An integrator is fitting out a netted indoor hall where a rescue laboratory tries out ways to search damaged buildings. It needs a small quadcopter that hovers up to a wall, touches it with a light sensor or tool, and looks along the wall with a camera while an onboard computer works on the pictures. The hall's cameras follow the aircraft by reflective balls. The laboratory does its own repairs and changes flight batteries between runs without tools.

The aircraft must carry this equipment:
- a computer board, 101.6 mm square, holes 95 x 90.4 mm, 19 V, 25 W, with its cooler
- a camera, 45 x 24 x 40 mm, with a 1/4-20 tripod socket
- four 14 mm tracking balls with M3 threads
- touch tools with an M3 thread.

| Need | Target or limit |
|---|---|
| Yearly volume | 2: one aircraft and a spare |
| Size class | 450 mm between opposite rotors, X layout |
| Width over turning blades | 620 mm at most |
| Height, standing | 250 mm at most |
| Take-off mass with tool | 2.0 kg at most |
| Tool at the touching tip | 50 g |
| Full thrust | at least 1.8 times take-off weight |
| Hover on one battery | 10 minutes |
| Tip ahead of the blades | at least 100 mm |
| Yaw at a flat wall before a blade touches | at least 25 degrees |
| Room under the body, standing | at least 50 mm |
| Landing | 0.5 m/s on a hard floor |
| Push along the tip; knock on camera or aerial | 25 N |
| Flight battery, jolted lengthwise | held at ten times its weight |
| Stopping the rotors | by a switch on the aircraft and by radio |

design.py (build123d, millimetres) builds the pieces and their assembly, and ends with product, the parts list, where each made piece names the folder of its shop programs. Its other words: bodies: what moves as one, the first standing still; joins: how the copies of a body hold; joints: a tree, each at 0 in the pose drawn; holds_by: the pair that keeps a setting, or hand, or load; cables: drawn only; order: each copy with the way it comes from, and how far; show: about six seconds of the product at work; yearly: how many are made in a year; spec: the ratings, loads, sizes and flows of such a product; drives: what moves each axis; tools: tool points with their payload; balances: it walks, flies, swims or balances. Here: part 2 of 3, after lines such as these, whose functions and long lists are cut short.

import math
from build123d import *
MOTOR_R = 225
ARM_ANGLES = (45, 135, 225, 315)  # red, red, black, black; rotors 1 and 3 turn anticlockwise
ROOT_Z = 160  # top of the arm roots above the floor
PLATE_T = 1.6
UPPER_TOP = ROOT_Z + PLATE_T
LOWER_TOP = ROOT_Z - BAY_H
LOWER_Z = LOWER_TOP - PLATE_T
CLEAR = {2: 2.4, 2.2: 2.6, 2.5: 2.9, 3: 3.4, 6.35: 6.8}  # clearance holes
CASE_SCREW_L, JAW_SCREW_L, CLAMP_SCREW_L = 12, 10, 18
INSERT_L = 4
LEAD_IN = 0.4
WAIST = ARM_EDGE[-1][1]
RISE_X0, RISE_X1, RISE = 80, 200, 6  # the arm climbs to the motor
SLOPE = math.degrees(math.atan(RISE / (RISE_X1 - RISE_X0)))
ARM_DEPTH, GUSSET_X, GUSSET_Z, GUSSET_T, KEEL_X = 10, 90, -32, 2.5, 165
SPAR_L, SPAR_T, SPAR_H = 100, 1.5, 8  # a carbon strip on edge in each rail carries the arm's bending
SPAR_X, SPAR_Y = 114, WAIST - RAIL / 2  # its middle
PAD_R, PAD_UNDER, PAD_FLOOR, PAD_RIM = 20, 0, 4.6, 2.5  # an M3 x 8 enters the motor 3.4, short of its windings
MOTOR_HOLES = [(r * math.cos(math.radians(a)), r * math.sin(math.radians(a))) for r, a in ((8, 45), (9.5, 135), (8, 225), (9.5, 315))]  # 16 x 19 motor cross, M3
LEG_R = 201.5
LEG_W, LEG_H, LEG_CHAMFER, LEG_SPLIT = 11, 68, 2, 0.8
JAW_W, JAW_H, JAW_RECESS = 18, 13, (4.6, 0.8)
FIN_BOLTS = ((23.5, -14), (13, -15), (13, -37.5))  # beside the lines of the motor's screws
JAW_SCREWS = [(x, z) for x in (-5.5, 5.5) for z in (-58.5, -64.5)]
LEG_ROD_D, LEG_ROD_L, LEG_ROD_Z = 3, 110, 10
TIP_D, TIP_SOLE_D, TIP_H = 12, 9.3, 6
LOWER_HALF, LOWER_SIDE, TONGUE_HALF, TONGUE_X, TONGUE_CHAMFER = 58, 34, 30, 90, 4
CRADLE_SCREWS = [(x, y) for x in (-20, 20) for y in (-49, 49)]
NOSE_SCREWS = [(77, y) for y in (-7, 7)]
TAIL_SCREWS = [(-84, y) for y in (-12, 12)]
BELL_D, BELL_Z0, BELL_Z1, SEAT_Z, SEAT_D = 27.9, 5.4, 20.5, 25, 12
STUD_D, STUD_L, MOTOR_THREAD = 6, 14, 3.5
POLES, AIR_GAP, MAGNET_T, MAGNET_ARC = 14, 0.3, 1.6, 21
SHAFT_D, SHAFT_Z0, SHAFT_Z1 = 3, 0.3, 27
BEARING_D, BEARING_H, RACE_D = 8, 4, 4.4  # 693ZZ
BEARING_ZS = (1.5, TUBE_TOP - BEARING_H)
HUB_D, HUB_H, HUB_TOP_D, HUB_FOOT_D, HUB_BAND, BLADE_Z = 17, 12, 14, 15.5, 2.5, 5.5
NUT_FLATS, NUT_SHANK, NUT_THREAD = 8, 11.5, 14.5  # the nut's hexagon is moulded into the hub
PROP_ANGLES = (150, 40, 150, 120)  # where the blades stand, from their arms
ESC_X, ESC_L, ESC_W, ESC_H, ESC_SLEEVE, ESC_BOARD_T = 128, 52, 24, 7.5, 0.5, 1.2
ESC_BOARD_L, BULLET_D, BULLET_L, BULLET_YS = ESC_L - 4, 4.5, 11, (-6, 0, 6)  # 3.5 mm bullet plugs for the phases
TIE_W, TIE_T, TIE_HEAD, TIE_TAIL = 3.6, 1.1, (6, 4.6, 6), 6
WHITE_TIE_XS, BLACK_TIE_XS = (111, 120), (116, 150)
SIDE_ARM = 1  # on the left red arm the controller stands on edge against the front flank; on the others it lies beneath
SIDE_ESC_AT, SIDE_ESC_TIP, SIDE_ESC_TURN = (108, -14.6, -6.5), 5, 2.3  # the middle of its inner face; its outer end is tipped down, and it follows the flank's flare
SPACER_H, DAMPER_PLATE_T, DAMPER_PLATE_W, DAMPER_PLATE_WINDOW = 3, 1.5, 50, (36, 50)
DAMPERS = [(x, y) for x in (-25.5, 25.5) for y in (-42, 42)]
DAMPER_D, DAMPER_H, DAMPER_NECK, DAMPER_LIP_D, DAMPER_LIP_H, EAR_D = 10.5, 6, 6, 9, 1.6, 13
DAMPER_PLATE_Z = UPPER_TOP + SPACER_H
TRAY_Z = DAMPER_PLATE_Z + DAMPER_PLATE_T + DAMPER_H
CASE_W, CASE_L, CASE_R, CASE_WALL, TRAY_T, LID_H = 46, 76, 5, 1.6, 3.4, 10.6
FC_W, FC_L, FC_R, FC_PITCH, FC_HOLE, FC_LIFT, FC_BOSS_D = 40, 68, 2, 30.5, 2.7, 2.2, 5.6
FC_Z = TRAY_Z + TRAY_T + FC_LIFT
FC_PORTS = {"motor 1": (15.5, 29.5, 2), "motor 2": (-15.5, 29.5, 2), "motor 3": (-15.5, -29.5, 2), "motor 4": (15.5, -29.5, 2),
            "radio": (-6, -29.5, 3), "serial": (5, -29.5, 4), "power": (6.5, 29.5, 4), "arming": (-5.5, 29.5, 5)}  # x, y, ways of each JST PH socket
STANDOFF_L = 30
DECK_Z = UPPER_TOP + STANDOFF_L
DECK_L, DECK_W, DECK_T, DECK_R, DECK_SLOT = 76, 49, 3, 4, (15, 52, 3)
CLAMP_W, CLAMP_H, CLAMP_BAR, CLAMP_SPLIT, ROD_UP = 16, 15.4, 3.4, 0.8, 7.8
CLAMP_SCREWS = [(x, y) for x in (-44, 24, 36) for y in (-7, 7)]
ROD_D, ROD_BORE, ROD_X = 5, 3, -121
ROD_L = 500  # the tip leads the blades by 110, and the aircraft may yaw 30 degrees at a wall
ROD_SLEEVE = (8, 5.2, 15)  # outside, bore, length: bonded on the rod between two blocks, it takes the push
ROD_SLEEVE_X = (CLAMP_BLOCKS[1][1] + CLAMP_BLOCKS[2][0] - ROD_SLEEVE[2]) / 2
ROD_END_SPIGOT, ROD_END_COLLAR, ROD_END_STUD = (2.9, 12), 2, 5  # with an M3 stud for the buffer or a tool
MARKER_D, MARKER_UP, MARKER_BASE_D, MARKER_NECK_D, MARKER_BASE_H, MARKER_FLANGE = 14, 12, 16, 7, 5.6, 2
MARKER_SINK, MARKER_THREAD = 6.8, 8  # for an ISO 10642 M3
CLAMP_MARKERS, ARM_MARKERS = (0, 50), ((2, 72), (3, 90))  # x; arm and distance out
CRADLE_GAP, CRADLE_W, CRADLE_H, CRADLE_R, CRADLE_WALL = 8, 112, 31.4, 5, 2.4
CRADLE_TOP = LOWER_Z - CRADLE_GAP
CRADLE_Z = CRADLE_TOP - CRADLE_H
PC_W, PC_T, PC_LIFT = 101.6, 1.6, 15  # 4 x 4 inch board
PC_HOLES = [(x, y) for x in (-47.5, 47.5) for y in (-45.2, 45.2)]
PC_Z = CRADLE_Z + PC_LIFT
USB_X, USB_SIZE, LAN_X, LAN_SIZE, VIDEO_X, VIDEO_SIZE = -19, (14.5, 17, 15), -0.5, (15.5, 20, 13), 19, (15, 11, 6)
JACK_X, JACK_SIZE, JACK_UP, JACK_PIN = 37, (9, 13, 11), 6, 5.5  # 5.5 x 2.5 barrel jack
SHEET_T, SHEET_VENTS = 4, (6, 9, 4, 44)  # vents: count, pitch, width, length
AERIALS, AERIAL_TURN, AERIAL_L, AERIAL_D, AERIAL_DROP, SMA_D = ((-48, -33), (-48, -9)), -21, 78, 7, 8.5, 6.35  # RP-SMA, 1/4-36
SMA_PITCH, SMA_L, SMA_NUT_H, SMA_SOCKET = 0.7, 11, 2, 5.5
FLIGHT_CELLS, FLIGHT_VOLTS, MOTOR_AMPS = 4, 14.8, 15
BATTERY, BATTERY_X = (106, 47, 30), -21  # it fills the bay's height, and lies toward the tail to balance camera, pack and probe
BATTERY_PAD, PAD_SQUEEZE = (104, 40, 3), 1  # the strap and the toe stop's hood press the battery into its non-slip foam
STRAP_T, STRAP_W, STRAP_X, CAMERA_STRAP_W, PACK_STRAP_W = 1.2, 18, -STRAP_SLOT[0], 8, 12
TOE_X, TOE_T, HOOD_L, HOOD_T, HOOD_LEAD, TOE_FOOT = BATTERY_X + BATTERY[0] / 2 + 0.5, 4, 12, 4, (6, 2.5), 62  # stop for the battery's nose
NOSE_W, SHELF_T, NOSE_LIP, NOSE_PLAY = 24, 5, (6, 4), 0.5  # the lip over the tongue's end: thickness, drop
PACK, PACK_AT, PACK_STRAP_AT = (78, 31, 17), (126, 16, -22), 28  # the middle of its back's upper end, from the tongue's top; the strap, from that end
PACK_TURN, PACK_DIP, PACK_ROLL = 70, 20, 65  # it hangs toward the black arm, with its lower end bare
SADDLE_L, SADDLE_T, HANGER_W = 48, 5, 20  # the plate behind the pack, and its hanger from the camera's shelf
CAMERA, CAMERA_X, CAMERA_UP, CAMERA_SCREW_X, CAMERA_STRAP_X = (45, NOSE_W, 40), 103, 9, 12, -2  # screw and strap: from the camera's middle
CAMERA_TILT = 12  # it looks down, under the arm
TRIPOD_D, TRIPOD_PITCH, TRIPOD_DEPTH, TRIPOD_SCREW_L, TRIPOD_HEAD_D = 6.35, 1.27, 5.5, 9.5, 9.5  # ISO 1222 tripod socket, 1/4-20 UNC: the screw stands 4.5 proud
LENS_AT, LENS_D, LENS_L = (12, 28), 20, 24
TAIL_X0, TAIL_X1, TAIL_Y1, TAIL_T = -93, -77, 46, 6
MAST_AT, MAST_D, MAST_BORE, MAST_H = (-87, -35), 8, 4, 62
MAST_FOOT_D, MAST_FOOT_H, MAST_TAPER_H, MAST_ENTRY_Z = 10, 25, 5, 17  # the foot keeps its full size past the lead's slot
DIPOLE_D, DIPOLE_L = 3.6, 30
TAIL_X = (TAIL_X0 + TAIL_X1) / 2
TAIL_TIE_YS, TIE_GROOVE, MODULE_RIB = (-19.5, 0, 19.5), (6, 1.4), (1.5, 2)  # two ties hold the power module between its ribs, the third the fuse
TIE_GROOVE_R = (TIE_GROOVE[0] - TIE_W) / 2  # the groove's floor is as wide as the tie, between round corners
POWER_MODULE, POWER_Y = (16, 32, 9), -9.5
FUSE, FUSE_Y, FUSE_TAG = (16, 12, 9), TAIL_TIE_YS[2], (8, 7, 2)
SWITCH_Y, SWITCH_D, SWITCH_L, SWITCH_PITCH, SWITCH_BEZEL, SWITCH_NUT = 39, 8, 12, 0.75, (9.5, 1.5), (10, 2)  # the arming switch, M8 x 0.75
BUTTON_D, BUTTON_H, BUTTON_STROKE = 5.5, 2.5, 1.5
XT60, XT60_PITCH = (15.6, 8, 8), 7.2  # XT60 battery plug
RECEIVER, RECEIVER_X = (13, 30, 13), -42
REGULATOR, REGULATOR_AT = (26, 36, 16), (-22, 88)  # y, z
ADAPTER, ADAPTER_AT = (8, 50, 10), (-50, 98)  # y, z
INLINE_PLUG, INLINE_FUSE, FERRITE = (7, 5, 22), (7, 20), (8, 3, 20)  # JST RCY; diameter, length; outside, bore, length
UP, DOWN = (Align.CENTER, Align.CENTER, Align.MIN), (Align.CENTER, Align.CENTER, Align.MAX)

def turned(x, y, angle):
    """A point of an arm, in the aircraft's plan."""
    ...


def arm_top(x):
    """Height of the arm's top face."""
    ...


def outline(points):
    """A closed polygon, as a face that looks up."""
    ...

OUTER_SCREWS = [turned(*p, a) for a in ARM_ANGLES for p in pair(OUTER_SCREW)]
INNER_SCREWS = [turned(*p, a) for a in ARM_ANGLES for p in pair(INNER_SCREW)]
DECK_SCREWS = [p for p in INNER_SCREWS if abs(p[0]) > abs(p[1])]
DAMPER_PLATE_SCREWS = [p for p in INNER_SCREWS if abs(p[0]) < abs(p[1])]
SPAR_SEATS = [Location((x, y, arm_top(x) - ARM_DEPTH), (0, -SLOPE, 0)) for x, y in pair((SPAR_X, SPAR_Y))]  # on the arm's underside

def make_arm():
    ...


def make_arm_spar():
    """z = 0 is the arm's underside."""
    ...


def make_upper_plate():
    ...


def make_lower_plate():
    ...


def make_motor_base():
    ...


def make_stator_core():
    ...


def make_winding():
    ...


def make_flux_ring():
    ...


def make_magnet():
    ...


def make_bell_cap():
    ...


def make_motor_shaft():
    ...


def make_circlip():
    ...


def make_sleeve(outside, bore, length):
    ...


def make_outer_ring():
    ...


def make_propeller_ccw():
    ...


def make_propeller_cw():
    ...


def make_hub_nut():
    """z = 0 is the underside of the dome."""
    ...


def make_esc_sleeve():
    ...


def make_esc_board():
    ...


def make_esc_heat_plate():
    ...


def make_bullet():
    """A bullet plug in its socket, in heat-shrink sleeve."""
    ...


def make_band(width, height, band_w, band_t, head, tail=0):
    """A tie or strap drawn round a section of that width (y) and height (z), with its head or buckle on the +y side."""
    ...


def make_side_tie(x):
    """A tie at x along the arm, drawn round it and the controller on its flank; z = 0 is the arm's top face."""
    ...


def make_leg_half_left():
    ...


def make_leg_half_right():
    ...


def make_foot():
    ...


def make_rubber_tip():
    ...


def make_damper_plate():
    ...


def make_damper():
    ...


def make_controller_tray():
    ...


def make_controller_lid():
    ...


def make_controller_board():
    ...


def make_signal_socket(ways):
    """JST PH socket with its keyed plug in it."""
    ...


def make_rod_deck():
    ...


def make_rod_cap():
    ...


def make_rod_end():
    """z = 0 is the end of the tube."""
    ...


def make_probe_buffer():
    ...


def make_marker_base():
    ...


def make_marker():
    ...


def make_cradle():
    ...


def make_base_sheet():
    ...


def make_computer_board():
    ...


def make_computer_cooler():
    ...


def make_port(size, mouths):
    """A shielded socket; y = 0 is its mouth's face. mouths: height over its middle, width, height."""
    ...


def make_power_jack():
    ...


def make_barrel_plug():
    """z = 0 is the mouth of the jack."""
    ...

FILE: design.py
def make_aerial_socket():
    with BuildPart() as socket:
        with BuildSketch():
            RegularPolygon(4, 6, major_radius=False, rotation=30)
        extrude(amount=2)
        Cylinder(1.5, 6, align=UP)
        Cylinder(SMA_D / 2, SMA_L, align=DOWN)
    return socket.part


def make_aerial():
    with BuildPart() as aerial:
        with Locations((-AERIAL_D / 2, 0, -AERIAL_DROP)):
            Cylinder(AERIAL_D / 2, AERIAL_L + AERIAL_D, rotation=(0, 90, 0), align=UP)
        fillet(aerial.edges().group_by(Axis.X)[-1], AERIAL_D / 2 - 0.5)
        Cylinder(AERIAL_D / 2 + 1, AERIAL_DROP + AERIAL_D / 2 + 0.3, align=DOWN)  # coupling and knuckle
        Cylinder(SMA_D / 2, SMA_SOCKET, align=DOWN, mode=Mode.SUBTRACT)
    return aerial.part


# ======== nose and tail ========

CAMERA_SEAT = Location((CAMERA_X, 0, CAMERA_UP), (CAMERA_TILT, 0, 0))
PACK_SEAT = Location(PACK_AT, (0, 0, -PACK_TURN)) * Rot(0, PACK_DIP, 0) * Rot(PACK_ROLL, 0, 0)  # x along the pack, z out of its saddle
HOOD_Z = BATTERY_PAD[2] - PAD_SQUEEZE + BATTERY[2]


def make_nose_bracket():
    """The flight battery's toe stop, the camera's shelf and the pack's saddle. x from the aircraft's centre, z = 0 on the tongue"""
    lip, mouth, back = TONGUE_X + NOSE_PLAY, TOE_X - HOOD_L, TOE_X + TOE_T
    end, ear = lip + NOSE_LIP[0], PACK[1] / 2 + NOSE_PLAY
    with BuildPart() as shelf:
        with Locations(CAMERA_SEAT):
            Box(CAMERA[0], NOSE_W, SHELF_T, align=DOWN)
            with Locations((-CAMERA[0] / 2, 0)):  # its root, on the tongue
                Box(end - CAMERA_X + CAMERA[0] / 2, 2 * NOSE_W, 2 * CAMERA_UP, align=(Align.MIN, Align.CENTER, Align.MAX))
        Box(2 * MOTOR_R, NOSE_W, 2 * CAMERA_UP, align=UP, mode=Mode.INTERSECT)
    with BuildPart() as saddle:
        with BuildSketch(Plane(PACK_SEAT)) as plate:
            Rectangle(SADDLE_L, PACK[1], align=(Align.MIN, Align.CENTER))
            fillet(plate.vertices().group_by(Axis.X)[-1], 4)
            Rectangle(HANGER_W, ear + SADDLE_T, align=(Align.MIN, Align.MIN))
        extrude(amount=-SADDLE_T)
        with Locations(PACK_SEAT * Pos(PACK_STRAP_AT, 0, -SADDLE_T)):  # the strap lies in this groove
            Box(PACK_STRAP_W + 1, PACK[1], 2 * STRAP_T, mode=Mode.SUBTRACT)
        with BuildSketch(Plane(PACK_SEAT * Pos(HANGER_W / 2, ear + SADDLE_T / 2))):
            Rectangle(HANGER_W, SADDLE_T)
        with BuildSketch(Plane(CAMERA_SEAT * Location((CAMERA[0] / 2, 0, -SHELF_T / 2), (90, -90, 0)))):
            Rectangle(NOSE_W, SHELF_T)
        loft(ruled=True)  # the hanger
    with BuildPart() as bracket:
        with BuildSketch(Plane.XZ) as side:
            add(outline([(TOE_X, 0), (lip, 0), (lip, -NOSE_LIP[1]), (end, -NOSE_LIP[1]), (end, SHELF_T), (TOE_FOOT, SHELF_T), (back, HOOD_Z + HOOD_T), (mouth, HOOD_Z + HOOD_T),
                         (mouth, HOOD_Z + HOOD_LEAD[1]), (mouth + HOOD_LEAD[0], HOOD_Z), (TOE_X, HOOD_Z)]))
            chamfer(side.vertices().group_by(Axis.Y)[0], 1)
            add(outline([(back, SHELF_T), (TOE_FOOT - TOE_T, SHELF_T), (back, HOOD_Z - 1)]), mode=Mode.SUBTRACT)
        extrude(amount=NOSE_W / 2, both=True)
        add(shelf.part)
        with Locations(NOSE_SCREWS):
            Hole(CLEAR[3] / 2)
        with Locations(CAMERA_SEAT * Pos(CAMERA_SCREW_X, 0, 0)):
            Cylinder(CLEAR[TRIPOD_D] / 2, SHELF_T, align=DOWN, mode=Mode.SUBTRACT)
        add(saddle.part)
    return bracket.part


def make_tail_bracket():
    """z = 0 is the underside of the tongue."""
    y0 = MAST_AT[1] - MAST_FOOT_D / 2 - 2
    with BuildPart() as bracket:
        with BuildSketch():
            with Locations((TAIL_X, (y0 + TAIL_Y1) / 2)):
                RectangleRounded(TAIL_X1 - TAIL_X0, TAIL_Y1 - y0, 3)
        extrude(amount=-TAIL_T)
        with Locations(MAST_AT):
            Cylinder(MAST_FOOT_D / 2, MAST_FOOT_H, align=UP)
            with Locations((0, 0, MAST_FOOT_H)):
                Cone(MAST_FOOT_D / 2, MAST_D / 2, MAST_TAPER_H, align=UP)
            Cylinder(MAST_D / 2, MAST_H, align=UP)
            chamfer(bracket.edges().group_by(Axis.Z)[-1], 0.8)
            Hole(MAST_BORE / 2)  # the receiver's aerial stands in the mast
        with BuildSketch(Plane.XZ.offset(-MAST_AT[1])):  # its lead enters above the tongue, away from the battery's
            with Locations((MAST_AT[0], MAST_ENTRY_Z)):
                SlotOverall(2 * MAST_BORE, MAST_BORE - 1, rotation=90)
        extrude(amount=-MAST_FOOT_D, mode=Mode.SUBTRACT)
        with BuildSketch(Plane.YZ.offset(TAIL_X0)):
            with Locations([(y, 0) for y in TAIL_TIE_YS]):
                RectangleRounded(TIE_GROOVE[0], 2 * TIE_GROOVE[1], TIE_GROOVE_R)
        extrude(amount=TAIL_X1 - TAIL_X0, mode=Mode.SUBTRACT)
        with Locations((TAIL_X, POWER_Y, -TAIL_T)):
            with GridLocations(0, POWER_MODULE[1] + MODULE_RIB[0] + 0.6, 1, 2):
                Box(TAIL_X1 - TAIL_X0, *MODULE_RIB, align=DOWN)
        with Locations((TAIL_X, SWITCH_Y)):
            Hole(SWITCH_D / 2 + 0.2)
        with Locations(TAIL_SCREWS):
            Hole(2)  # M3 heat-set inserts
    return bracket.part


def make_battery_pad():
    with BuildPart() as pad:
        with BuildSketch():
            RectangleRounded(*BATTERY_PAD[:2], 5)
        extrude(amount=BATTERY_PAD[2])
    return pad.part


def make_flight_battery():
    """Four pouch cells in a sleeve."""
    length, width, height = BATTERY
    with BuildPart() as battery:
        with BuildSketch(Plane.YZ):
            with Locations((0, height / 2)):
                RectangleRounded(width - 2, height, 1.5)
                with GridLocations(0, height / FLIGHT_CELLS, 1, FLIGHT_CELLS):
                    RectangleRounded(width, height / FLIGHT_CELLS, 2.5)
        extrude(amount=length / 2, both=True)
    return battery.part


def make_module(size, radius):
    """A small cased or sleeved module."""
    with BuildPart() as module:
        Box(*size, align=UP)
        fillet(module.edges(), radius)
    return module.part


def make_main_fuse():
    with BuildPart() as fuse:
        Box(*FUSE)
        fillet(fuse.edges(), 1)
        Box(FUSE_TAG[0], FUSE[1] + 2 * FUSE_TAG[1], FUSE_TAG[2])
    return fuse.part


def make_arming_switch():
    """z = 0 is the panel's face."""
    with BuildPart() as switch:
        Cylinder(SWITCH_BEZEL[0] / 2, SWITCH_BEZEL[1], align=UP)
        chamfer(switch.edges().group_by(Axis.Z)[-1], LEAD_IN)
        Cylinder(SWITCH_D / 2, SWITCH_L, align=DOWN)
        with Locations((0, 0, -BUTTON_H - BUTTON_STROKE)):
            Cylinder(BUTTON_D / 2 + 0.05, SWITCH_L, align=UP, mode=Mode.SUBTRACT)
    return switch.part


def make_arming_button():
    with BuildPart() as button:
        with Locations((0, 0, -BUTTON_H)):
            Cylinder(BUTTON_D / 2, 2 * BUTTON_H + SWITCH_BEZEL[1], align=UP)
        fillet(button.edges().group_by(Axis.Z)[-1], 0.6)
    return button.part


def make_camera():
    with BuildPart() as camera:
        Box(*CAMERA, align=UP)
        fillet(camera.edges().filter_by(Axis.Y), 3)
        with BuildSketch(Plane.XZ.offset(CAMERA[1] / 2)):
            with Locations(LENS_AT):
                Circle(LENS_D / 2 - 1.5)
        extrude(amount=LENS_L / 2)
        with Locations((CAMERA_SCREW_X, 0)):
            Cylinder(TRIPOD_D / 2, TRIPOD_DEPTH, align=UP, mode=Mode.SUBTRACT)
        with Locations((-14, 0, CAMERA[2]), (12, 0, CAMERA[2])):
            Cylinder(4, 1.2, align=UP)  # buttons
    return camera.part


def make_lens():
    with BuildPart() as lens:
        Cylinder(LENS_D / 2, LENS_L / 2, align=UP)
        chamfer(lens.edges().group_by(Axis.Z)[-1], 1.2)
        with Locations((0, 0, LENS_L / 2)):
            Cone(LENS_D / 2 - 5, LENS_D / 2 - 3, 2.5, align=DOWN, mode=Mode.SUBTRACT)
        with Locations((0, 0, LENS_L / 2 - 6)):
            Sphere(5.5)  # front glass
    return lens.part


def make_xt60(length):
    """An XT60 housing along y, keyed by two chamfers."""
    with BuildPart() as plug:
        Box(XT60[0], length, XT60[2])
        chamfer(plug.edges().filter_by(Axis.Y).group_by(Axis.X)[0], 2.4)
    return plug.part


def make_inline_plug():
    """A keyed plug and socket in a lead, along z."""
    with BuildPart() as plug:
        Box(*INLINE_PLUG)
        chamfer(plug.edges().filter_by(Axis.Z).group_by(Axis.Y)[0], 1)
        Box(INLINE_PLUG[0] + 1, INLINE_PLUG[1] + 1, 2)
    return plug.part


def make_inline_fuse():
    """A fuse in the plus core, sleeved together with the minus core, along z."""
    with BuildPart() as fuse:
        Cylinder(INLINE_FUSE[0] / 2, INLINE_FUSE[1])
        chamfer(fuse.edges().filter_by(GeomType.CIRCLE), 1)
    return fuse.part


def make_ferrite():
    with BuildPart() as ferrite:
        Cylinder(FERRITE[0] / 2, FERRITE[2])
        chamfer(ferrite.edges().filter_by(GeomType.CIRCLE), 1.5)
        Hole(FERRITE[1] / 2)
    return ferrite.part


# ======== standard parts ========

def make_screw(d, length, head_d, head_h, key, button=False):
    with BuildPart() as screw:
        Cylinder(head_d / 2, head_h, align=UP)
        if button:
            chamfer(screw.edges().group_by(Axis.Z)[-1], head_h * 0.7)
        else:
            chamfer(screw.edges().group_by(Axis.Z)[-1], d / 12)
        Cylinder(d / 2, length, align=DOWN)
        chamfer(screw.edges().group_by(Axis.Z)[0], d * 0.12)
        with BuildSketch(Plane.XY.offset(head_h)):
            RegularPolygon(key / 2, 6, major_radius=False)
        extrude(amount=-0.55 * head_h, mode=Mode.SUBTRACT)
    return screw.part


def make_countersunk_screw(length):
    with BuildPart() as screw:
        Cone(1.5, 3.36, 1.86, align=DOWN)
        Cylinder(1.5, length, align=DOWN)
        with BuildSketch():
            RegularPolygon(1, 6, major_radius=False)
        extrude(amount=-1.2, mode=Mode.SUBTRACT)
    return screw.part


def make_tapping_screw(length):
    with BuildPart() as screw:
        Cylinder(2.1, 1.8, align=UP)
        fillet(screw.edges().group_by(Axis.Z)[-1], 0.9)
        Cylinder(1.1, length, align=DOWN)
        chamfer(screw.edges().group_by(Axis.Z)[0], 0.3)
        with Locations((0, 0, 1.8)):
            with PolarLocations(0, 2, 0, 180):
                Box(2.2, 0.5, 1, align=DOWN, mode=Mode.SUBTRACT)
    return screw.part


def make_nut(d, flats, height):
    with BuildPart() as nut:
        with BuildSketch():
            RegularPolygon(flats / 2, 6, major_radius=False)
            Circle(d / 2, mode=Mode.SUBTRACT)
        extrude(amount=height)
    return nut.part


def make_insert(d):
    with BuildPart() as insert:
        Cylinder((d + 1) / 2, INSERT_L, align=DOWN)
        Hole(d / 2)
    return insert.part


def make_standoff(d, flats, length):
    with BuildPart() as standoff:
        with BuildSketch():
            RegularPolygon(flats / 2, 6, major_radius=False)
        extrude(amount=length)
        Cylinder(d / 2, 6, align=DOWN)
        with Locations((0, 0, length)):
            Cylinder(d / 2, 7, align=DOWN, mode=Mode.SUBTRACT)
    return standoff.part


# ======== places ========

FLIP = Rot(180, 0, 0)
ARMS = [Location((0, 0, ROOT_Z), (0, 0, a)) for a in ARM_ANGLES]
MOTORS = [arm * Pos(MOTOR_R, 0, PAD_FLOOR) for arm in ARMS]
PROPS = [motor * Location((0, 0, SEAT_Z), (0, 0, a)) for motor, a in zip(MOTORS, PROP_ANGLES)]
LEGS = [arm * Pos(LEG_R, 0, PAD_UNDER) for arm in ARMS]
FEET = [Pos(*turned(LEG_R, 0, a)) for a in ARM_ANGLES]
PACK_PLACE = Pos(0, 0, LOWER_TOP) * PACK_SEAT
BATTERY_Z = LOWER_TOP + BATTERY_PAD[2] - PAD_SQUEEZE
CAMERA_PLACE = Pos(0, 0, LOWER_TOP) * CAMERA_SEAT
POWER_Z = LOWER_Z - TAIL_T - POWER_MODULE[2] / 2
POWER_Y0 = POWER_Y - POWER_MODULE[1] / 2
TAIL_TIE_H = POWER_MODULE[2] + TAIL_T - TIE_GROOVE[1]
SWITCH = Pos(TAIL_X, SWITCH_Y, LOWER_Z)
ROD = Location((0, 0, DECK_Z + ROD_UP), (0, 90, 0))
ROD_TIP = ROD_X + ROD_L
DIPOLE_Z = LOWER_Z + MAST_H - DIPOLE_L
JACK_Z = PC_Z + PC_T + JACK_UP
PACK_PLUG = Location((71, REGULATOR_AT[0] - (REGULATOR[1] + XT60[0]) / 2, 108), (0, 35, 0)) * Rot(0, 0, 90)
BATTERY_PLUG = Location((-114, -11, 104), (0, 0, 45)) * Rot(50, 0, 0)  # it hangs free in its leads, and each hand takes a half
INLINE_PLUG_AT, INLINE_FUSE_AT, FERRITE_AT = Location((135, -72, 120), (0, 30, 0)), Location((108, -48, 123), (0, 50, 0)), Location((72, 20, 162), (0, 55, 0))


def at(place, x=0, y=0, z=0):
    return tuple((place * Pos(x, y, z)).position)


def heading(place, x=0, y=0, z=0):
    return tuple(Vector(at(place, x, y, z)) - place.position)


def on_arm(k, x, down=0):
    """A frame on the top face of arm k, square to it."""
    return ARMS[k] * Location((x, 0, arm_top(x)), (0, -SLOPE * (x > RISE_X0), 0)) * Pos(0, 0, -down)


def through_legs(bolts, side):
    """A frame at each bolt hole on that side of the legs, z outward."""
    return [leg * Location((x, side * LEG_W / 2, z), (-90 * side, 0, 0)) for leg in LEGS for x, z in bolts]


BELLY = ARM_DEPTH * math.cos(math.radians(SLOPE))
SIDE_ESC = Location(SIDE_ESC_AT, (0, 0, SIDE_ESC_TURN)) * Rot(0, SIDE_ESC_TIP, 0) * Rot(-90, 0, 0)
ESCS = [ARMS[k] * SIDE_ESC if k == SIDE_ARM else on_arm(k, ESC_X, BELLY) for k in range(4)]
MARKERS = [Pos(x, 0, DECK_Z + CLAMP_H) for x in CLAMP_MARKERS] + [on_arm(k, x) for k, x in ARM_MARKERS]

if __name__ == "__main__":
    arm, arm_spar, upper_plate, lower_plate = make_arm(), make_arm_spar(), make_upper_plate(), make_lower_plate()
    motor_base, stator_core, winding, flux_ring, magnet = make_motor_base(), make_stator_core(), make_winding(), make_flux_ring(), make_magnet()
    bell_cap, motor_shaft, circlip = make_bell_cap(), make_motor_shaft(), make_circlip()
    inner_ring, outer_ring = make_sleeve(RACE_D, SHAFT_D, BEARING_H), make_outer_ring()
    propeller_ccw, propeller_cw, hub_nut = make_propeller_ccw(), make_propeller_cw(), make_hub_nut()
    esc_sleeve, esc_board, esc_heat_plate, bullet = make_esc_sleeve(), make_esc_board(), make_esc_heat_plate(), make_bullet()
    tie, tail_tie = make_band(2 * WAIST, BELLY + ESC_H, TIE_W, TIE_T, TIE_HEAD, TIE_TAIL), make_band(POWER_MODULE[0], TAIL_TIE_H, TIE_W, TIE_T, TIE_HEAD)
    leg_left, leg_right, leg_rod = make_leg_half_left(), make_leg_half_right(), make_sleeve(LEG_ROD_D, 0, LEG_ROD_L)
    foot, rubber_tip, damper = make_foot(), make_rubber_tip(), make_damper()
    sockets = {ways: make_signal_socket(ways) for ways in (2, 3, 4, 5)}
    marker_base, marker, aerial_socket, aerial = make_marker_base(), make_marker(), make_aerial_socket(), make_aerial()
    usb_socket = make_port(USB_SIZE, ((3.9, 12.5, 5), (-3.9, 12.5, 5)))
    battery_strap = make_band(BATTERY[1], BATTERY_Z + BATTERY[2] - LOWER_Z, STRAP_W, STRAP_T, (STRAP_W + 3, 3, 8))
    pack_strap = make_band(PACK[1], PACK[2] + SADDLE_T - STRAP_T, PACK_STRAP_W, STRAP_T, (PACK_STRAP_W + 2, 3, 6))
    camera_strap = make_band(NOSE_W, CAMERA[2] + SHELF_T, CAMERA_STRAP_W, STRAP_T, (CAMERA_STRAP_W + 2, 3, 6))
    m2x14 = make_screw(2, 14, 3.8, 2, 1.5)
    m25x6, m25x8, m25x10 = (make_screw(2.5, length, 4.5, 2.5, 2) for length in (6, 8, 10))
    m3x8, tripod_screw = make_screw(3, 8, 5.5, 3, 2.5), make_screw(TRIPOD_D, TRIPOD_SCREW_L, TRIPOD_HEAD_D, 3.2, 3.2)
    button6, button10, button12, button14 = (make_screw(3, length, 5.7, 1.65, 2, button=True) for length in (6, 10, 12, 14))
    marker_screw = make_countersunk_screw(12)
    case_screw, jaw_screw, clamp_screw = (make_tapping_screw(length) for length in (CASE_SCREW_L, JAW_SCREW_L, CLAMP_SCREW_L))
    m2_nut, m3_nut, sma_nut = make_nut(2, 4, 2.2), make_nut(3, 5.5, 4), make_nut(SMA_D, 8, SMA_NUT_H)
    m25_insert, m3_insert = make_insert(2.5), make_insert(3)
    deck_standoff, computer_standoff = make_standoff(2.5, 5, STANDOFF_L), make_standoff(3, 5.5, PC_LIFT)
    short_spacer, long_spacer = make_sleeve(5, 2.7, SPACER_H), make_sleeve(6, 3.2, CRADLE_GAP)

    assembly = Compound(children=[
        Pos(0, 0, LOWER_Z) * lower_plate,  # Lower plate-1
        Pos(0, 0, ROOT_Z) * upper_plate,  # Upper plate-1
        *[place * arm for place in ARMS[:2]],  # Red arm
        *[place * arm for place in ARMS[2:]],  # Black arm
        *[place * seat * arm_spar for place in ARMS for seat in SPAR_SEATS],  # Arm spar
        *[Pos(*p, ROOT_Z) * m25_insert for p in OUTER_SCREWS + INNER_SCREWS],  # Arm insert
        *[Pos(*p, LOWER_TOP) * FLIP * m25_insert for p in OUTER_SCREWS],  # Arm insert
        *[Pos(*p, UPPER_TOP) * m25x6 for p in OUTER_SCREWS],  # Frame screw
        *[Pos(*p, LOWER_Z) * FLIP * m25x6 for p in OUTER_SCREWS],  # Frame screw
        *[place * motor_base for place in MOTORS],  # Motor base
        *[place * stator_core for place in MOTORS],  # Stator core
        *[place * winding for place in MOTORS],  # Stator winding
        *[place * Pos(0, 0, z) * outer_ring for place in MOTORS for z in BEARING_ZS],  # Bearing outer ring
        *[place * Pos(0, 0, z) * inner_ring for place in MOTORS for z in BEARING_ZS],  # Bearing inner ring
        *[place * motor_shaft for place in MOTORS],  # Motor shaft
        *[place * circlip for place in MOTORS],  # Motor circlip
        *[place * bell_cap for place in MOTORS[0::2]],  # Bell cap
        *[place * bell_cap for place in MOTORS[1::2]],  # Bell cap left hand
        *[place * flux_ring for place in MOTORS],  # Flux ring
        *[place * Rot(0, 0, k * 360 / POLES) * magnet for place in MOTORS for k in range(POLES)],  # Rotor magnet
        *[place * Pos(*p, PAD_UNDER - PAD_FLOOR) * FLIP * m3x8 for place in MOTORS for p in MOTOR_HOLES],  # Motor screw
        *[place * propeller_ccw for place in PROPS[0::2]],  # Propeller CCW
        *[place * propeller_cw for place in PROPS[1::2]],  # Propeller CW
        *[place * Pos(0, 0, HUB_H) * hub_nut for place in PROPS[0::2]],  # Hub nut right hand
        *[place * Pos(0, 0, HUB_H) * hub_nut for place in PROPS[1::2]],  # Hub nut left hand
        *[place * esc_sleeve for place in ESCS],  # Speed controller sleeve
        *[place * esc_board for place in ESCS],  # Speed controller board
        *[place * esc_heat_plate for place in ESCS],  # Speed controller heat plate
        *[place * Location((ESC_BOARD_L / 2, y, -ESC_H / 2), (0, 90, 0)) * bullet for place in ESCS for y in BULLET_YS],  # Bullet plug

        on_arm(SIDE_ARM, WHITE_TIE_XS[0]) * make_side_tie(WHITE_TIE_XS[0]),  # White tie-1
        on_arm(SIDE_ARM, WHITE_TIE_XS[1]) * make_side_tie(WHITE_TIE_XS[1]),  # Outer white tie-1
        *[on_arm(k, x, (BELLY + ESC_H) / 2) * tie for k in range(4) if k != SIDE_ARM for x in BLACK_TIE_XS],  # Black tie
        *[place * leg_left for place in LEGS],  # Leg half left
        *[place * leg_right for place in LEGS],  # Leg half right
        *[place * m2x14 for place in through_legs(FIN_BOLTS, 1)],  # Fin bolt
        *[place * m2_nut for place in through_legs(FIN_BOLTS, -1)],  # Fin nut
        *[place * Pos(0, 0, -JAW_RECESS[1]) * jaw_screw for place in through_legs(JAW_SCREWS, 1)],  # Jaw screw
        *[place * Pos(0, 0, LEG_ROD_Z) * leg_rod for place in FEET],  # Leg rod
        *[place * Pos(0, 0, TIP_H) * foot for place in FEET],  # Foot
        *[place * rubber_tip for place in FEET],  # Rubber tip
        *[Pos(*p, UPPER_TOP) * short_spacer for p in DAMPER_PLATE_SCREWS],  # Damper plate spacer
        Pos(0, 0, DAMPER_PLATE_Z) * make_damper_plate(),  # Damper plate-1
        *[Pos(*p, DAMPER_PLATE_Z + DAMPER_PLATE_T) * m25x10 for p in DAMPER_PLATE_SCREWS],  # Damper plate screw
        *[Pos(*p, TRAY_Z - DAMPER_H) * damper for p in DAMPERS],  # Rubber damper
        Pos(0, 0, TRAY_Z) * make_controller_tray(),  # Controller tray-1
        Pos(0, 0, FC_Z) * make_controller_board(),  # Controller board-1
        *[Pos(x, y, FC_Z + PLATE_T) * sockets[2] for x, y, ways in FC_PORTS.values() if ways == 2],  # Motor signal socket
        Pos(*FC_PORTS["radio"][:2], FC_Z + PLATE_T) * sockets[3],  # Radio socket-1
        *[Pos(x, y, FC_Z + PLATE_T) * sockets[4] for x, y, ways in FC_PORTS.values() if ways == 4],  # Four-way socket
        Pos(*FC_PORTS["arming"][:2], FC_Z + PLATE_T) * sockets[5],  # Arming socket-1
        Pos(0, 0, TRAY_Z + TRAY_T) * make_controller_lid(),  # Controller lid-1
        *[Pos(0, 0, TRAY_Z) * place * FLIP * case_screw for place in GridLocations(FC_PITCH, FC_PITCH, 2, 2)],  # Case screw
        Pos(RECEIVER_X, 0, UPPER_TOP) * make_module(RECEIVER, 1),  # Receiver-1
        *[Pos(*p, UPPER_TOP) * deck_standoff for p in DECK_SCREWS],  # Deck standoff
        Pos(0, 0, DECK_Z) * make_rod_deck(),  # Rod deck-1
        *[Pos(*p, DECK_Z + DECK_T) * m25x8 for p in DECK_SCREWS],  # Deck screw
        ROD * Pos(0, 0, ROD_X) * make_sleeve(ROD_D, ROD_BORE, ROD_L),  # Probe rod-1
        ROD * Pos(0, 0, ROD_SLEEVE_X) * make_sleeve(*ROD_SLEEVE),  # Rod sleeve-1
        ROD * Pos(0, 0, ROD_TIP) * make_rod_end(),  # Rod end-1
        ROD * Pos(0, 0, ROD_TIP + ROD_END_COLLAR) * make_probe_buffer(),  # Probe buffer-1
        Pos(0, 0, DECK_Z) * make_rod_cap(),  # Rod cap-1
        *[Pos(*p, DECK_Z) * FLIP * clamp_screw for p in CLAMP_SCREWS],  # Clamp screw
        *[place * marker_base for place in MARKERS],  # Marker base
        *[place * Pos(0, 0, 0.04) * FLIP * marker_screw for place in MARKERS],  # Marker screw
        *[place * Pos(0, 0, MARKER_BASE_H) * marker for place in MARKERS],  # Marker
        Pos(0, 0, CRADLE_Z) * make_cradle(),  # Cradle-1
        *[Pos(*p, CRADLE_TOP) * m3_insert for p in CRADLE_SCREWS],  # Insert
        *[Pos(*p, PC_Z + PC_T) * FLIP * m3_insert for p in PC_HOLES],  # Insert
        *[Pos(*p, CRADLE_TOP) * long_spacer for p in CRADLE_SCREWS],  # Cradle spacer
        *[Pos(*p, LOWER_TOP) * button14 for p in CRADLE_SCREWS],  # Cradle screw
        Pos(0, 0, PC_Z) * make_computer_board(),  # Computer board-1
        Pos(0, 0, PC_Z) * make_computer_cooler(),  # Computer cooler-1
        *[Location((USB_X, side * PC_W / 2, PC_Z + 2.5), (0, 0, 90 + side * 90)) * usb_socket for side in (-1, 1)],  # USB socket
        Pos(LAN_X, -PC_W / 2, PC_Z + 3) * make_port(LAN_SIZE, ((0, 12, 9),)),  # Network socket-1
        Pos(VIDEO_X, -PC_W / 2, PC_Z + PC_T + VIDEO_SIZE[2] / 2) * make_port(VIDEO_SIZE, ((0, 14, 4.6),)),  # Video socket-1
        Pos(JACK_X, -PC_W / 2, PC_Z + PC_T) * make_power_jack(),  # Power jack-1
        Location((JACK_X, -PC_W / 2, JACK_Z), (90, 0, 0)) * make_barrel_plug(),  # Barrel plug-1
        *[Pos(*p, PC_Z) * FLIP * computer_standoff for p in PC_HOLES],  # Computer standoff
        Pos(0, 0, CRADLE_Z - SHEET_T) * make_base_sheet(),  # Base sheet-1
        *[Pos(*p, CRADLE_Z - SHEET_T) * FLIP * button10 for p in PC_HOLES],  # Sheet screw
        *[Pos(*p, CRADLE_Z) * aerial_socket for p in AERIALS],  # Aerial socket
        *[Pos(*p, CRADLE_Z - SHEET_T) * FLIP * sma_nut for p in AERIALS],  # Aerial nut
        *[Location((*p, CRADLE_Z - SHEET_T - SMA_NUT_H), (0, 0, AERIAL_TURN)) * aerial for p in AERIALS],  # Aerial
        Pos((CRADLE_W + REGULATOR[0]) / 2, *REGULATOR_AT) * make_module(REGULATOR, 2),  # Regulator-1
        PACK_PLUG * make_xt60(3 * XT60[1]),  # Pack plug-1
        INLINE_PLUG_AT * make_inline_plug(),  # Inline plug-1
        INLINE_FUSE_AT * make_inline_fuse(),  # Inline fuse-1
        FERRITE_AT * make_ferrite(),  # Ferrite-1
        Pos(-(CRADLE_W + ADAPTER[0]) / 2, *ADAPTER_AT) * make_module(ADAPTER, 2.5),  # Serial adapter-1
        Pos(0, 0, LOWER_TOP) * make_nose_bracket(),  # Nose bracket-1
        *[Pos(*p, LOWER_TOP + SHELF_T) * button12 for p in NOSE_SCREWS],  # Nose bolt
        *[Pos(*p, LOWER_Z) * FLIP * m3_nut for p in NOSE_SCREWS],  # Nose nut
        CAMERA_PLACE * make_camera(),  # Camera-1
        CAMERA_PLACE * Location((LENS_AT[0], -(CAMERA[1] + LENS_L) / 2, LENS_AT[1]), (90, 0, 0)) * make_lens(),  # Camera lens-1
        CAMERA_PLACE * Pos(CAMERA_SCREW_X, 0, -SHELF_T) * FLIP * tripod_screw,  # Camera screw-1
        CAMERA_PLACE * Pos(CAMERA_STRAP_X, 0, (CAMERA[2] - SHELF_T) / 2) * camera_strap,  # Camera strap-1
        PACK_PLACE * Pos(PACK[0] / 2, 0, 0) * make_module(PACK, 2),  # Computer battery-1
        PACK_PLACE * Pos(PACK_STRAP_AT, 0, (PACK[2] - SADDLE_T + STRAP_T) / 2) * pack_strap,  # Pack strap-1
        Pos(0, 0, LOWER_Z) * make_tail_bracket(),  # Tail bracket-1
        Pos(*MAST_AT, DIPOLE_Z) * make_sleeve(DIPOLE_D, 0, DIPOLE_L),  # Receiver aerial-1
        *[Pos(*p, LOWER_Z) * m3_insert for p in TAIL_SCREWS],  # Insert
        *[Pos(*p, LOWER_TOP) * button6 for p in TAIL_SCREWS],  # Tail screw
        Pos(TAIL_X, POWER_Y, POWER_Z - POWER_MODULE[2] / 2) * make_module(POWER_MODULE, 1.5),  # Power module-1
        BATTERY_PLUG * make_xt60(3 * XT60[1]),  # Battery plug-1
        Pos(TAIL_X, FUSE_Y, POWER_Z) * make_main_fuse(),  # Main fuse-1
        *[Location((TAIL_X, y, LOWER_Z - TIE_GROOVE[1] - TAIL_TIE_H / 2), (0, 0, 90)) * tail_tie for y in TAIL_TIE_YS],  # Tail tie
        SWITCH * make_arming_switch(),  # Arming switch-1
        SWITCH * make_arming_button(),  # Arming button-1
        SWITCH * Pos(0, 0, -TAIL_T) * FLIP * make_nut(SWITCH_D, *SWITCH_NUT),  # Arming nut-1
        Pos(BATTERY_X, 0, LOWER_TOP) * make_battery_pad(),  # Battery pad-1
        Pos(BATTERY_X, 0, BATTERY_Z) * make_flight_battery(),  # Flight battery-1
        Location((STRAP_X, 0, (LOWER_Z + BATTERY_Z + BATTERY[2]) / 2), (0, 0, 180)) * battery_strap,  # Battery strap-1
    ])

# ======== product ========

MOTOR = "brushless outrunner motor 2212, 920 KV, 14.8 V 15 A, set of four: two with a right-hand and two with a left-hand M6 stud"
PROPELLER_CCW = "self-tightening propeller 9450, anticlockwise, right-hand M6 nut moulded in, balanced, to 12000 rpm"
PROPELLER_CW = "self-tightening propeller 9450, clockwise, left-hand M6 nut moulded in, balanced, to 12000 rpm"
ESC = "brushless speed controller 30 A, 2 to 4 cells, in heat-shrink sleeve"
COMPUTER = "single-board computer 4 x 4 inch, 19 V 25 W, with blower, memory, disk and radio card"
CAMERA_UNIT = "USB camera 5 V 1.5 W with wide-angle lens"
POWER_UNIT = "power module 90 A for 2 to 6 cells, with current sensor and 5 V 3 A output"
ARMING_UNIT = "latching push switch 8 mm, 1 A, with red LED 2 V 5 mA"
REGULATOR_UNIT = "step-up regulator, 9 to 17 V in, 19 V 3 A out, fused, with XT60 plug pair"


def made(folder, material, finish, **more):
    return {"folder": folder, "material": material, "finish": finish, **more}


def bought(name, material, finish, grams, **more):
    return {"bought": name, "material": material, "finish": finish, "grams": grams, **more}


def thread(male, d, pitch, z0, z1, at=(0, 0)):
    return {"male": male, "d": d, "pitch": pitch, "from": [*at, z0], "to": [*at, z1]}


def left_hand(one):
    return {**one, "left": True}


def black(name):
    return {"bought": name, "finish": "blackened steel"}


def thread_forming(length, finish):
    return bought(f"thread-forming screw for plastics 2.2 x {length}, pan head, blunt end", "steel", finish, 0.5, threads=[thread(True, 2.2, -1, 0, -length)])


HUB_THREAD, STUD_THREAD = thread(False, STUD_D, 1, -NUT_SHANK, NUT_THREAD - NUT_SHANK), thread(True, STUD_D, 1, SEAT_Z, SEAT_Z + STUD_L)
PIECES = {
    "Lower plate": made("lower_plate", "FR4", "#1b1b1d plastic"),
    "Upper plate": made("upper_plate", "FR4", "#1b1b1d plastic"),
    "Red arm": made("arm", "PA12", "#9c2024 plastic"),
    "Black arm": made("arm", "PA12", "#1c1d20 plastic"),
    "Leg half left": made("leg_half_left", "PETG", "white plastic"),
    "Leg half right": made("leg_half_right", "PETG", "white plastic"),
    "Foot": made("foot", "PETG", "white plastic"),
    "Damper plate": made("damper_plate", "acetal (POM)", "black plastic"),
    "Controller tray": made("controller_tray", "PETG", "#202228 plastic"),
    "Controller lid": made("controller_lid", "PETG", "#2a2d35 plastic"),
    "Controller board": made("controller_board", "FR4", "green plastic"),
    "Rod deck": made("rod_deck", "PETG", "white plastic"),
    "Rod cap": made("rod_cap", "PETG", "white plastic"),
    "Marker base": made("marker_base", "PETG", "black plastic"),
    "Cradle": made("cradle", "PETG", "white plastic"),
    "Base sheet": made("base_sheet", "plywood", "plywood"),
    "Nose bracket": made("nose_bracket", "PA12", "black plastic"),
    "Tail bracket": made("tail_bracket", "PA12", "white plastic"),
    "Battery pad": made("battery_pad", "foam", "black rubber"),
    "Propeller CCW": bought(PROPELLER_CCW, "PA6-GF30", "white plastic", 13),
    "Propeller CW": bought(PROPELLER_CW, "PA6-GF30", "white plastic", 13),
    "Hub nut right hand": bought(PROPELLER_CCW, "aluminium", "aluminium", 1.6, threads=[HUB_THREAD]),
    "Hub nut left hand": bought(PROPELLER_CW, "aluminium", "black anodised", 1.6, threads=[left_hand(HUB_THREAD)]),
    "Motor base": bought(MOTOR, "aluminium 7075", "black anodised", 7.5, threads=[thread(False, 3, 0.5, 0, MOTOR_THREAD, p) for p in MOTOR_HOLES]),
    "Stator core": bought(MOTOR, "electrical steel", "#4b5a50 paint", 14),
    "Stator winding": bought(MOTOR, "copper", "copper", 9),
    "Bearing outer ring": bought(MOTOR, "bearing steel", "steel", 0.6),
    "Bearing inner ring": bought(MOTOR, "bearing steel", "steel", 0.25),
    "Motor shaft": bought(MOTOR, "hardened steel", "steel", 1.5),
    "Motor circlip": bought(MOTOR, "spring steel", "blackened steel", 0.1),
    "Bell cap": bought(MOTOR, "aluminium 7075", "#55585a paint", 3.5, threads=[STUD_THREAD]),
    "Bell cap left hand": bought(MOTOR, "aluminium 7075", "#55585a paint", 3.5, threads=[left_hand(STUD_THREAD)]),  # the clockwise rotors 2 and 4
    "Flux ring": bought(MOTOR, "steel", "#45484a paint", 10),
    "Rotor magnet": bought(MOTOR, "neodymium N45", "nickel", 0.6),
    "Speed controller sleeve": bought(ESC, "polyolefin", "black plastic", 2),
    "Speed controller board": bought(ESC, "FR4", "green paint", 20),
    "Speed controller heat plate": bought(ESC, "aluminium", "aluminium", 3),
    "Bullet plug": bought(ESC, "brass", "black plastic", 0.9),
    "White tie": bought("cable tie 3.6 x 140, nylon, 180 N", "pa66", "natural white nylon", 0.7, flexible=True),
    "Outer white tie": bought("cable tie 3.6 x 140, nylon, 180 N", "pa66", "natural white nylon", 0.7, flexible=True),
    "Black tie": bought("cable tie 3.6 x 140, black nylon, 180 N", "pa66", "black plastic", 0.7, flexible=True),
    "Tail tie": bought("cable tie 3.6 x 140, black nylon, 180 N", "pa66", "black plastic", 0.5, flexible=True),
    "Arm spar": bought(f"pultruded carbon strip {SPAR_H} x {SPAR_T} x {SPAR_L}", "carbon fibre", "black plastic", 1.9),
    "Leg rod": bought("pultruded carbon rod 3 x 110", "carbon fibre", "black plastic", 1.2),
    "Probe rod": bought("pultruded carbon tube 5 x 3 x 500", "carbon fibre", "#26282c plastic", 9.8),
    "Rod sleeve": bought("aluminium round spacer M5 x 15, bore 5.2, outside 8", "aluminium", "aluminium", 1.2),
    "Rod end": bought("bond-in rod end for 5 x 3 tube, M3 stud", "aluminium", "aluminium", 0.4, threads=[thread(True, 3, 0.5, ROD_END_COLLAR, ROD_END_COLLAR + ROD_END_STUD)]),
    "Probe buffer": bought("rubber buffer 8 x 10, domed, with an M3 brass nut moulded in", "rubber NR", "black rubber", 0.8, threads=[thread(False, 3, 0.5, 0, ROD_END_STUD + 1)]),
    "Rubber tip": bought("stick-on polyurethane bumper, 12 across, 6 high", "polyurethane", "#566488 rubber", 0.55),
    "Rubber damper": bought("hollow silicone damper ball 10.5 x 6 for 6 mm holes, 30 Shore A, 10 to 15 g load", "silicone", "#6fb4cf rubber", 0.45),
    "Motor signal socket": bought("JST PH socket and plug, 2 ways, 2 A", "pa66", "white plastic", 0.2),
    "Radio socket": bought("JST PH socket and plug, 3 ways, 2 A", "pa66", "white plastic", 0.3),
    "Four-way socket": bought("JST PH socket and plug, 4 ways, 2 A", "pa66", "white plastic", 0.4),
    "Arming socket": bought("JST PH socket and plug, 5 ways, 2 A", "pa66", "white plastic", 0.5),  # the only one of five ways: its plug fits no other socket
    "Receiver": bought("radio receiver 2.4 GHz, serial output, 5 V 0.3 W", "ABS", "black plastic", 9),
    "Receiver aerial": bought("sleeve dipole aerial 2.4 GHz on a coaxial lead", "brass", "brass", 1),
    "Marker": bought("reflective tracking marker 14 mm, M3", "ABS", "#a4a6a6 paint", 1.5, threads=[thread(False, 3, 0.5, 0, MARKER_THREAD)]),
    "Computer board": bought(COMPUTER, "FR4", "#27462f paint", 85),
    "Computer cooler": bought(COMPUTER, "copper and PBT", "black plastic", 55),
    "USB socket": bought(COMPUTER, "steel", "#8fa8c8 paint", 4),
    "Network socket": bought(COMPUTER, "steel", "nickel", 4),
    "Video socket": bought(COMPUTER, "steel", "nickel", 1.5),
    "Power jack": bought(COMPUTER, "PBT", "black plastic", 1.5),
    "Barrel plug": bought("DC barrel plug 5.5 x 2.5, 5 A", "PVC", "black plastic", 5),
    "Aerial socket": bought("RP-SMA bulkhead socket with U.FL pigtail", "brass", "brass", 3, threads=[thread(True, SMA_D, SMA_PITCH, 0, -SMA_L)]),
    "Aerial nut": bought("thin nut 1/4-36, hexagon 8, serrated", "brass", "nickel", 0.4, threads=[thread(False, SMA_D, SMA_PITCH, 0, SMA_NUT_H)]),
    "Aerial": bought("2.4 GHz stick aerial, RP-SMA, right angle", "TPE", "#14161c plastic", 7, threads=[thread(False, SMA_D, SMA_PITCH, 0, -SMA_SOCKET)]),
    "Regulator": bought(REGULATOR_UNIT, "aluminium", "#2e3032 plastic", 20),
    # plug and socket are drawn as one, against the regulator, where they hang on its short leads
    "Pack plug": bought(REGULATOR_UNIT, "PA6", "#d9a52e plastic", 6.5),
    "Inline plug": bought("JST RCY plug and socket, 2 ways, keyed, 3 A", "pa66", "#c02838 plastic", 1),
    "Inline fuse": bought("in-line fuse 3 A 32 V, soldered, in heat-shrink sleeve", "glass and polyolefin", "#c02838 plastic", 1),
    "Ferrite": bought("ferrite core 8 x 20 for a 3 mm lead, split, in heat-shrink sleeve", "ferrite", "#c02838 plastic", 3),
    "Serial adapter": bought("USB serial adapter 5 V 0.2 W, sleeved", "polyolefin", "black plastic", 6),
    "Camera": bought(CAMERA_UNIT, "ABS", "#454b48 plastic", 32, threads=[thread(False, TRIPOD_D, TRIPOD_PITCH, 0, TRIPOD_DEPTH, (CAMERA_SCREW_X, 0))]),
    "Camera lens": bought(CAMERA_UNIT, "aluminium and glass", "#8c908a paint", 8),
    "Computer battery": bought("lithium polymer pack 3S 11.1 V 850 mAh, with protection board and thermistor", "lithium polymer", "#1f4678 plastic", 78),
    "Flight battery": bought("smart lithium polymer pack 4S 14.8 V 3300 mAh 30 C, with cell monitor, thermistor and balance lead", "lithium polymer", "#9a9eae plastic", 325),
    "Power module": bought(POWER_UNIT, "FR4", "black plastic", 16),
    "Battery plug": bought("XT60 plug and socket, 60 A", "PA6", "#d9a52e plastic", 6.5),
    "Main fuse": bought("fuse 60 A 32 V, slow, with solder tags, sleeved", "copper and PA66", "black plastic", 4),
    "Arming switch": bought(ARMING_UNIT, "aluminium", "black anodised", 2.5, threads=[thread(True, SWITCH_D, SWITCH_PITCH, 0, -SWITCH_L)]),
    "Arming button": bought(ARMING_UNIT, "PC", "#d02828 plastic", 0.2),
    "Arming nut": bought("panel nut M8 x 0.75, hexagon 10, serrated", "brass", "nickel", 0.6, threads=[thread(False, SWITCH_D, SWITCH_PITCH, 0, SWITCH_NUT[1])]),
    "Battery strap": bought("hook-and-loop strap 18 x 200", "nylon webbing", "black fabric", 3.5, flexible=True),
    "Pack strap": bought("hook-and-loop strap 12 x 200", "nylon webbing", "#2440a0 fabric", 1.5, flexible=True),
    "Camera strap": bought("hook-and-loop strap 8 x 200", "nylon webbing", "#6f96d0 fabric", 1.2, flexible=True),
    "Deck standoff": bought("aluminium pillar M2.5, 30 long, with a 6 mm stud", "aluminium", "aluminium", 1.7,
                            threads=[thread(True, 2.5, 0.45, 0, -6), thread(False, 2.5, 0.45, STANDOFF_L, STANDOFF_L - 7)]),
    "Computer standoff": bought("brass pillar M3, 15 long, with a 6 mm stud", "brass", "brass", 3.3,
                                threads=[thread(True, 3, 0.5, 0, -6), thread(False, 3, 0.5, PC_LIFT, PC_LIFT - 7)]),
    "Damper plate spacer": bought("round spacer M2.5 x 3, bore 2.7, outside 5, nylon", "pa6", "black plastic", 0.05),
    "Cradle spacer": bought("round spacer M3 x 8, bore 3.2, outside 6, nylon", "pa6", "natural white nylon", 0.19),
    "Arm insert": {"bought": "INSERT M2.5x4"},
    "Insert": {"bought": "INSERT M3x4"},
    "Frame screw": black("ISO4762 M2.5x6"),
    "Deck screw": black("ISO4762 M2.5x8"),
    "Damper plate screw": black("ISO4762 M2.5x10"),
    "Motor screw": black("ISO4762 M3x8"),
    "Camera screw": bought("low-head socket screw 1/4-20 UNC x 3/8", "steel", "blackened steel", 3.6, threads=[thread(True, TRIPOD_D, TRIPOD_PITCH, 0, -TRIPOD_SCREW_L)]),
    "Fin bolt": {"bought": "ISO4762 M2x14", "finish": "zinc steel"},
    "Fin nut": {"bought": "ISO10511 M2"},
    "Jaw screw": thread_forming(JAW_SCREW_L, "blackened steel"),
    "Clamp screw": thread_forming(CLAMP_SCREW_L, "zinc steel"),
    "Tail screw": black("ISO7380 M3x6"),
    "Marker screw": black("ISO10642 M3x12"),
    "Sheet screw": black("ISO7380 M3x10"),
    "Nose bolt": black("ISO7380 M3x12"),
    "Nose nut": {"bought": "ISO10511 M3"},
    "Cradle screw": black("ISO7380 M3x14"),
    "Case screw": thread_forming(CASE_SCREW_L, "zinc steel"),
}


def copies(name, first, count=1):
    return [f"{name}-{k}" for k in range(first, first + count)]


def of(name, k, count=1):
    """The copies of a piece that belong to arm k, where each arm has so many."""
    return copies(name, k * count + 1, count)


def put(names, way=None, travel=30):
    return {"put": names, "from": list(way), "travel": travel} if way else {"put": names}


def tied(names):
    return {"put": names, "in_place": "tied"}


ABOVE, BELOW, FRONT = (0, 0, 1), (0, 0, -1), (0, -1, 0)
ARM_COPIES = copies("Red arm", 1, 2) + copies("Black arm", 1, 2)
PROP_COPIES = ["Propeller CCW-1", "Propeller CW-1", "Propeller CCW-2", "Propeller CW-2"]
NUT_COPIES = ["Hub nut right hand-1", "Hub nut left hand-1", "Hub nut right hand-2", "Hub nut left hand-2"]
CAP_COPIES = ["Bell cap-1", "Bell cap left hand-1", "Bell cap-2", "Bell cap left hand-2"]
TIE_COPIES = [copies("Black tie", 1, 2), ["White tie-1", "Outer white tie-1"], copies("Black tie", 3, 2), copies("Black tie", 5, 2)]
SOCKET_COPIES = copies("Motor signal socket", 1, 4) + ["Radio socket-1"] + copies("Four-way socket", 1, 2) + ["Arming socket-1"]
COMPUTER_COPIES = ["Computer board-1", "Computer cooler-1", "USB socket-1", "USB socket-2", "Network socket-1", "Video socket-1", "Power jack-1"]


def stator(k):
    return of("Motor base", k) + of("Stator core", k) + of("Stator winding", k) + of("Bearing outer ring", k, 2)


def bell(k):
    return [CAP_COPIES[k]] + of("Flux ring", k) + of("Rotor magnet", k, POLES) + of("Motor shaft", k) + of("Bearing inner ring", k, 2) + of("Motor circlip", k)


def arm_inserts(k):
    """Those in the top of the root, and those in the feet of its posts."""
    return of("Arm insert", k, 2) + of("Arm insert", k + 4, 2), of("Arm insert", k + 8, 2)


def arm_steps(k):
    top, feet = arm_inserts(k)
    return [{"group": f"arm {k + 1}", "steps": [
        put([ARM_COPIES[k]]), put(top, ABOVE, 15), put(feet, BELOW, 15), put(of("Arm spar", k, 2), heading(on_arm(k, SPAR_X), z=-1), 50),
        put(stator(k) + bell(k), ABOVE), put(of("Motor screw", k, 4), BELOW, 60),
        put(of("Speed controller sleeve", k) + of("Speed controller board", k) + of("Speed controller heat plate", k) + of("Bullet plug", k, 3), heading(ESCS[k], z=-1), 50), tied(TIE_COPIES[k])]},
        put([f"@arm {k + 1}"], ABOVE, 60)]


def leg_steps(k):
    left, right = ((*turned(0, side, ARM_ANGLES[k]), 0) for side in (1, -1))
    return [{"group": f"leg rod {k + 1}", "steps": [put(of("Foot", k)), put(of("Leg rod", k), ABOVE, 20), put(of("Rubber tip", k), BELOW, 10)]},
            put(of("Leg half left", k), left), put(of("Leg half right", k), right), put(of("Fin bolt", k, 3), left), put(of("Fin nut", k, 3), right),
            put([f"@leg rod {k + 1}"], BELOW, 40), put(of("Jaw screw", k, 4), left)]


def marker_steps(k):
    up, down = heading(MARKERS[k], z=1), heading(MARKERS[k], z=-1)
    return [{"group": f"marker {k + 1}", "steps": [put(of("Marker base", k)), put(of("Marker", k), up, 15), put(of("Marker screw", k), down, 15)]}, put([f"@marker {k + 1}"], up)]


# Machine screws go into metal threads with medium thread locker; the nuts have nylon inserts or serrations.
# The spars are sanded and bonded with toughened epoxy into slots cleared of powder, after the inserts are set; the epoxy is wiped flush and insulates their edges.
# Each lead is soldered or plugged as soon as both its ends are in place, but the XT60 stays open until the flight.
# The lower plate's joints are made, clipped, tested and sealed with silicone while both its faces are bare: before foam and cradle.
# The aerials' pigtails are clicked on the radio card before the computer goes in; their slack lets the base sheet hang aside until it is screwed on.
ORDER = [
    put(["Lower plate-1"]),
    {"group": "tail", "steps": [put(["Tail bracket-1"]), put(copies("Insert", 9, 2), ABOVE, 15), put(["Receiver aerial-1"], ABOVE, 40),
                                put(["Arming switch-1", "Arming button-1"], ABOVE, 20), put(["Arming nut-1"], BELOW, 15),
                                put(["Power module-1"], BELOW), put(["Main fuse-1"], BELOW), tied(copies("Tail tie", 1, 3))]},
    put(["@tail"], BELOW, 70), put(copies("Tail screw", 1, 2), ABOVE), put(["Battery plug-1"], BELOW),
    *[step for k in range(4) for step in arm_steps(k)], put(copies("Frame screw", 9, 8), BELOW), put(["Battery pad-1"], (-1, 0, 0.2), 140),
    {"group": "cradle", "steps": [put(["Cradle-1"]), put(copies("Insert", 1, 8), BELOW, 40), put(copies("Cradle spacer", 1, 4), ABOVE, 10)]},
    put(["@cradle"], BELOW), put(copies("Cradle screw", 1, 4), ABOVE, 60),
    put(["Nose bracket-1"], ABOVE, 90), put(copies("Nose bolt", 1, 2), ABOVE), put(copies("Nose nut", 1, 2), BELOW),
    put(["Upper plate-1"], ABOVE), put(copies("Frame screw", 1, 8), ABOVE), put(copies("Deck standoff", 1, 4), ABOVE), put(copies("Damper plate spacer", 1, 4), ABOVE),
    {"group": "damper plate", "steps": [put(["Damper plate-1"]), put(copies("Rubber damper", 1, 4), ABOVE, 15)]},
    put(["@damper plate"], ABOVE, 40), put(copies("Damper plate screw", 1, 4), ABOVE),
    {"group": "flight controller", "steps": [put(["Controller tray-1"]), put(["Controller board-1"], ABOVE, 15), put(SOCKET_COPIES, ABOVE, 15),
                                             put(["Controller lid-1"], ABOVE, 20), put(copies("Case screw", 1, 4), BELOW, 15)]},
    put(["@flight controller"], ABOVE, 40), put(["Receiver-1"], ABOVE, 40),
    {"group": "rod", "steps": [put(["Probe rod-1"]), put(["Rod sleeve-1"], (-1, 0, 0), 145), put(["Rod end-1"], (1, 0, 0), 20), put(["Probe buffer-1"], (1, 0, 0), 10)]},
    {"group": "probe", "steps": [put(["Rod cap-1"]), put(["@rod"], BELOW, 15), put(["Rod deck-1"], BELOW, 15), put(copies("Clamp screw", 1, 6), BELOW)]},
    put(["@probe"], ABOVE), put(copies("Deck screw", 1, 4), ABOVE), *[step for k in range(4) for step in marker_steps(k)],
    {"group": "base", "steps": [put(["Base sheet-1"]), put(copies("Aerial socket", 1, 2), ABOVE, 15), put(copies("Aerial nut", 1, 2), BELOW, 15), put(copies("Aerial", 1, 2), BELOW, 15)]},
    put(COMPUTER_COPIES, BELOW, 40), put(copies("Computer standoff", 1, 4), BELOW), put(["@base"], BELOW), put(copies("Sheet screw", 1, 4), BELOW),
    put(["Regulator-1", "Pack plug-1"], (1, -1, 0), 5), put(["Serial adapter-1"], FRONT, 60), put(["Barrel plug-1"], FRONT),
    put(["Camera-1", "Camera lens-1"], (1, 0, 0), 60), put(["Camera screw-1"], heading(CAMERA_PLACE, z=-1)), tied(["Camera strap-1"]),
    *[step for k in range(4) for step in leg_steps(k)],
    put(["Computer battery-1"], heading(PACK_PLACE, 1), SADDLE_L + 5), tied(["Pack strap-1"]), put(["Inline plug-1", "Inline fuse-1"], FRONT, 10), put(["Ferrite-1"], ABOVE, 10),
    *[put([PROP_COPIES[k], NUT_COPIES[k]], ABOVE) for k in range(4)],
    put(["Flight battery-1"], (-1, 0, 0), 130), tied(["Battery strap-1"]),
]
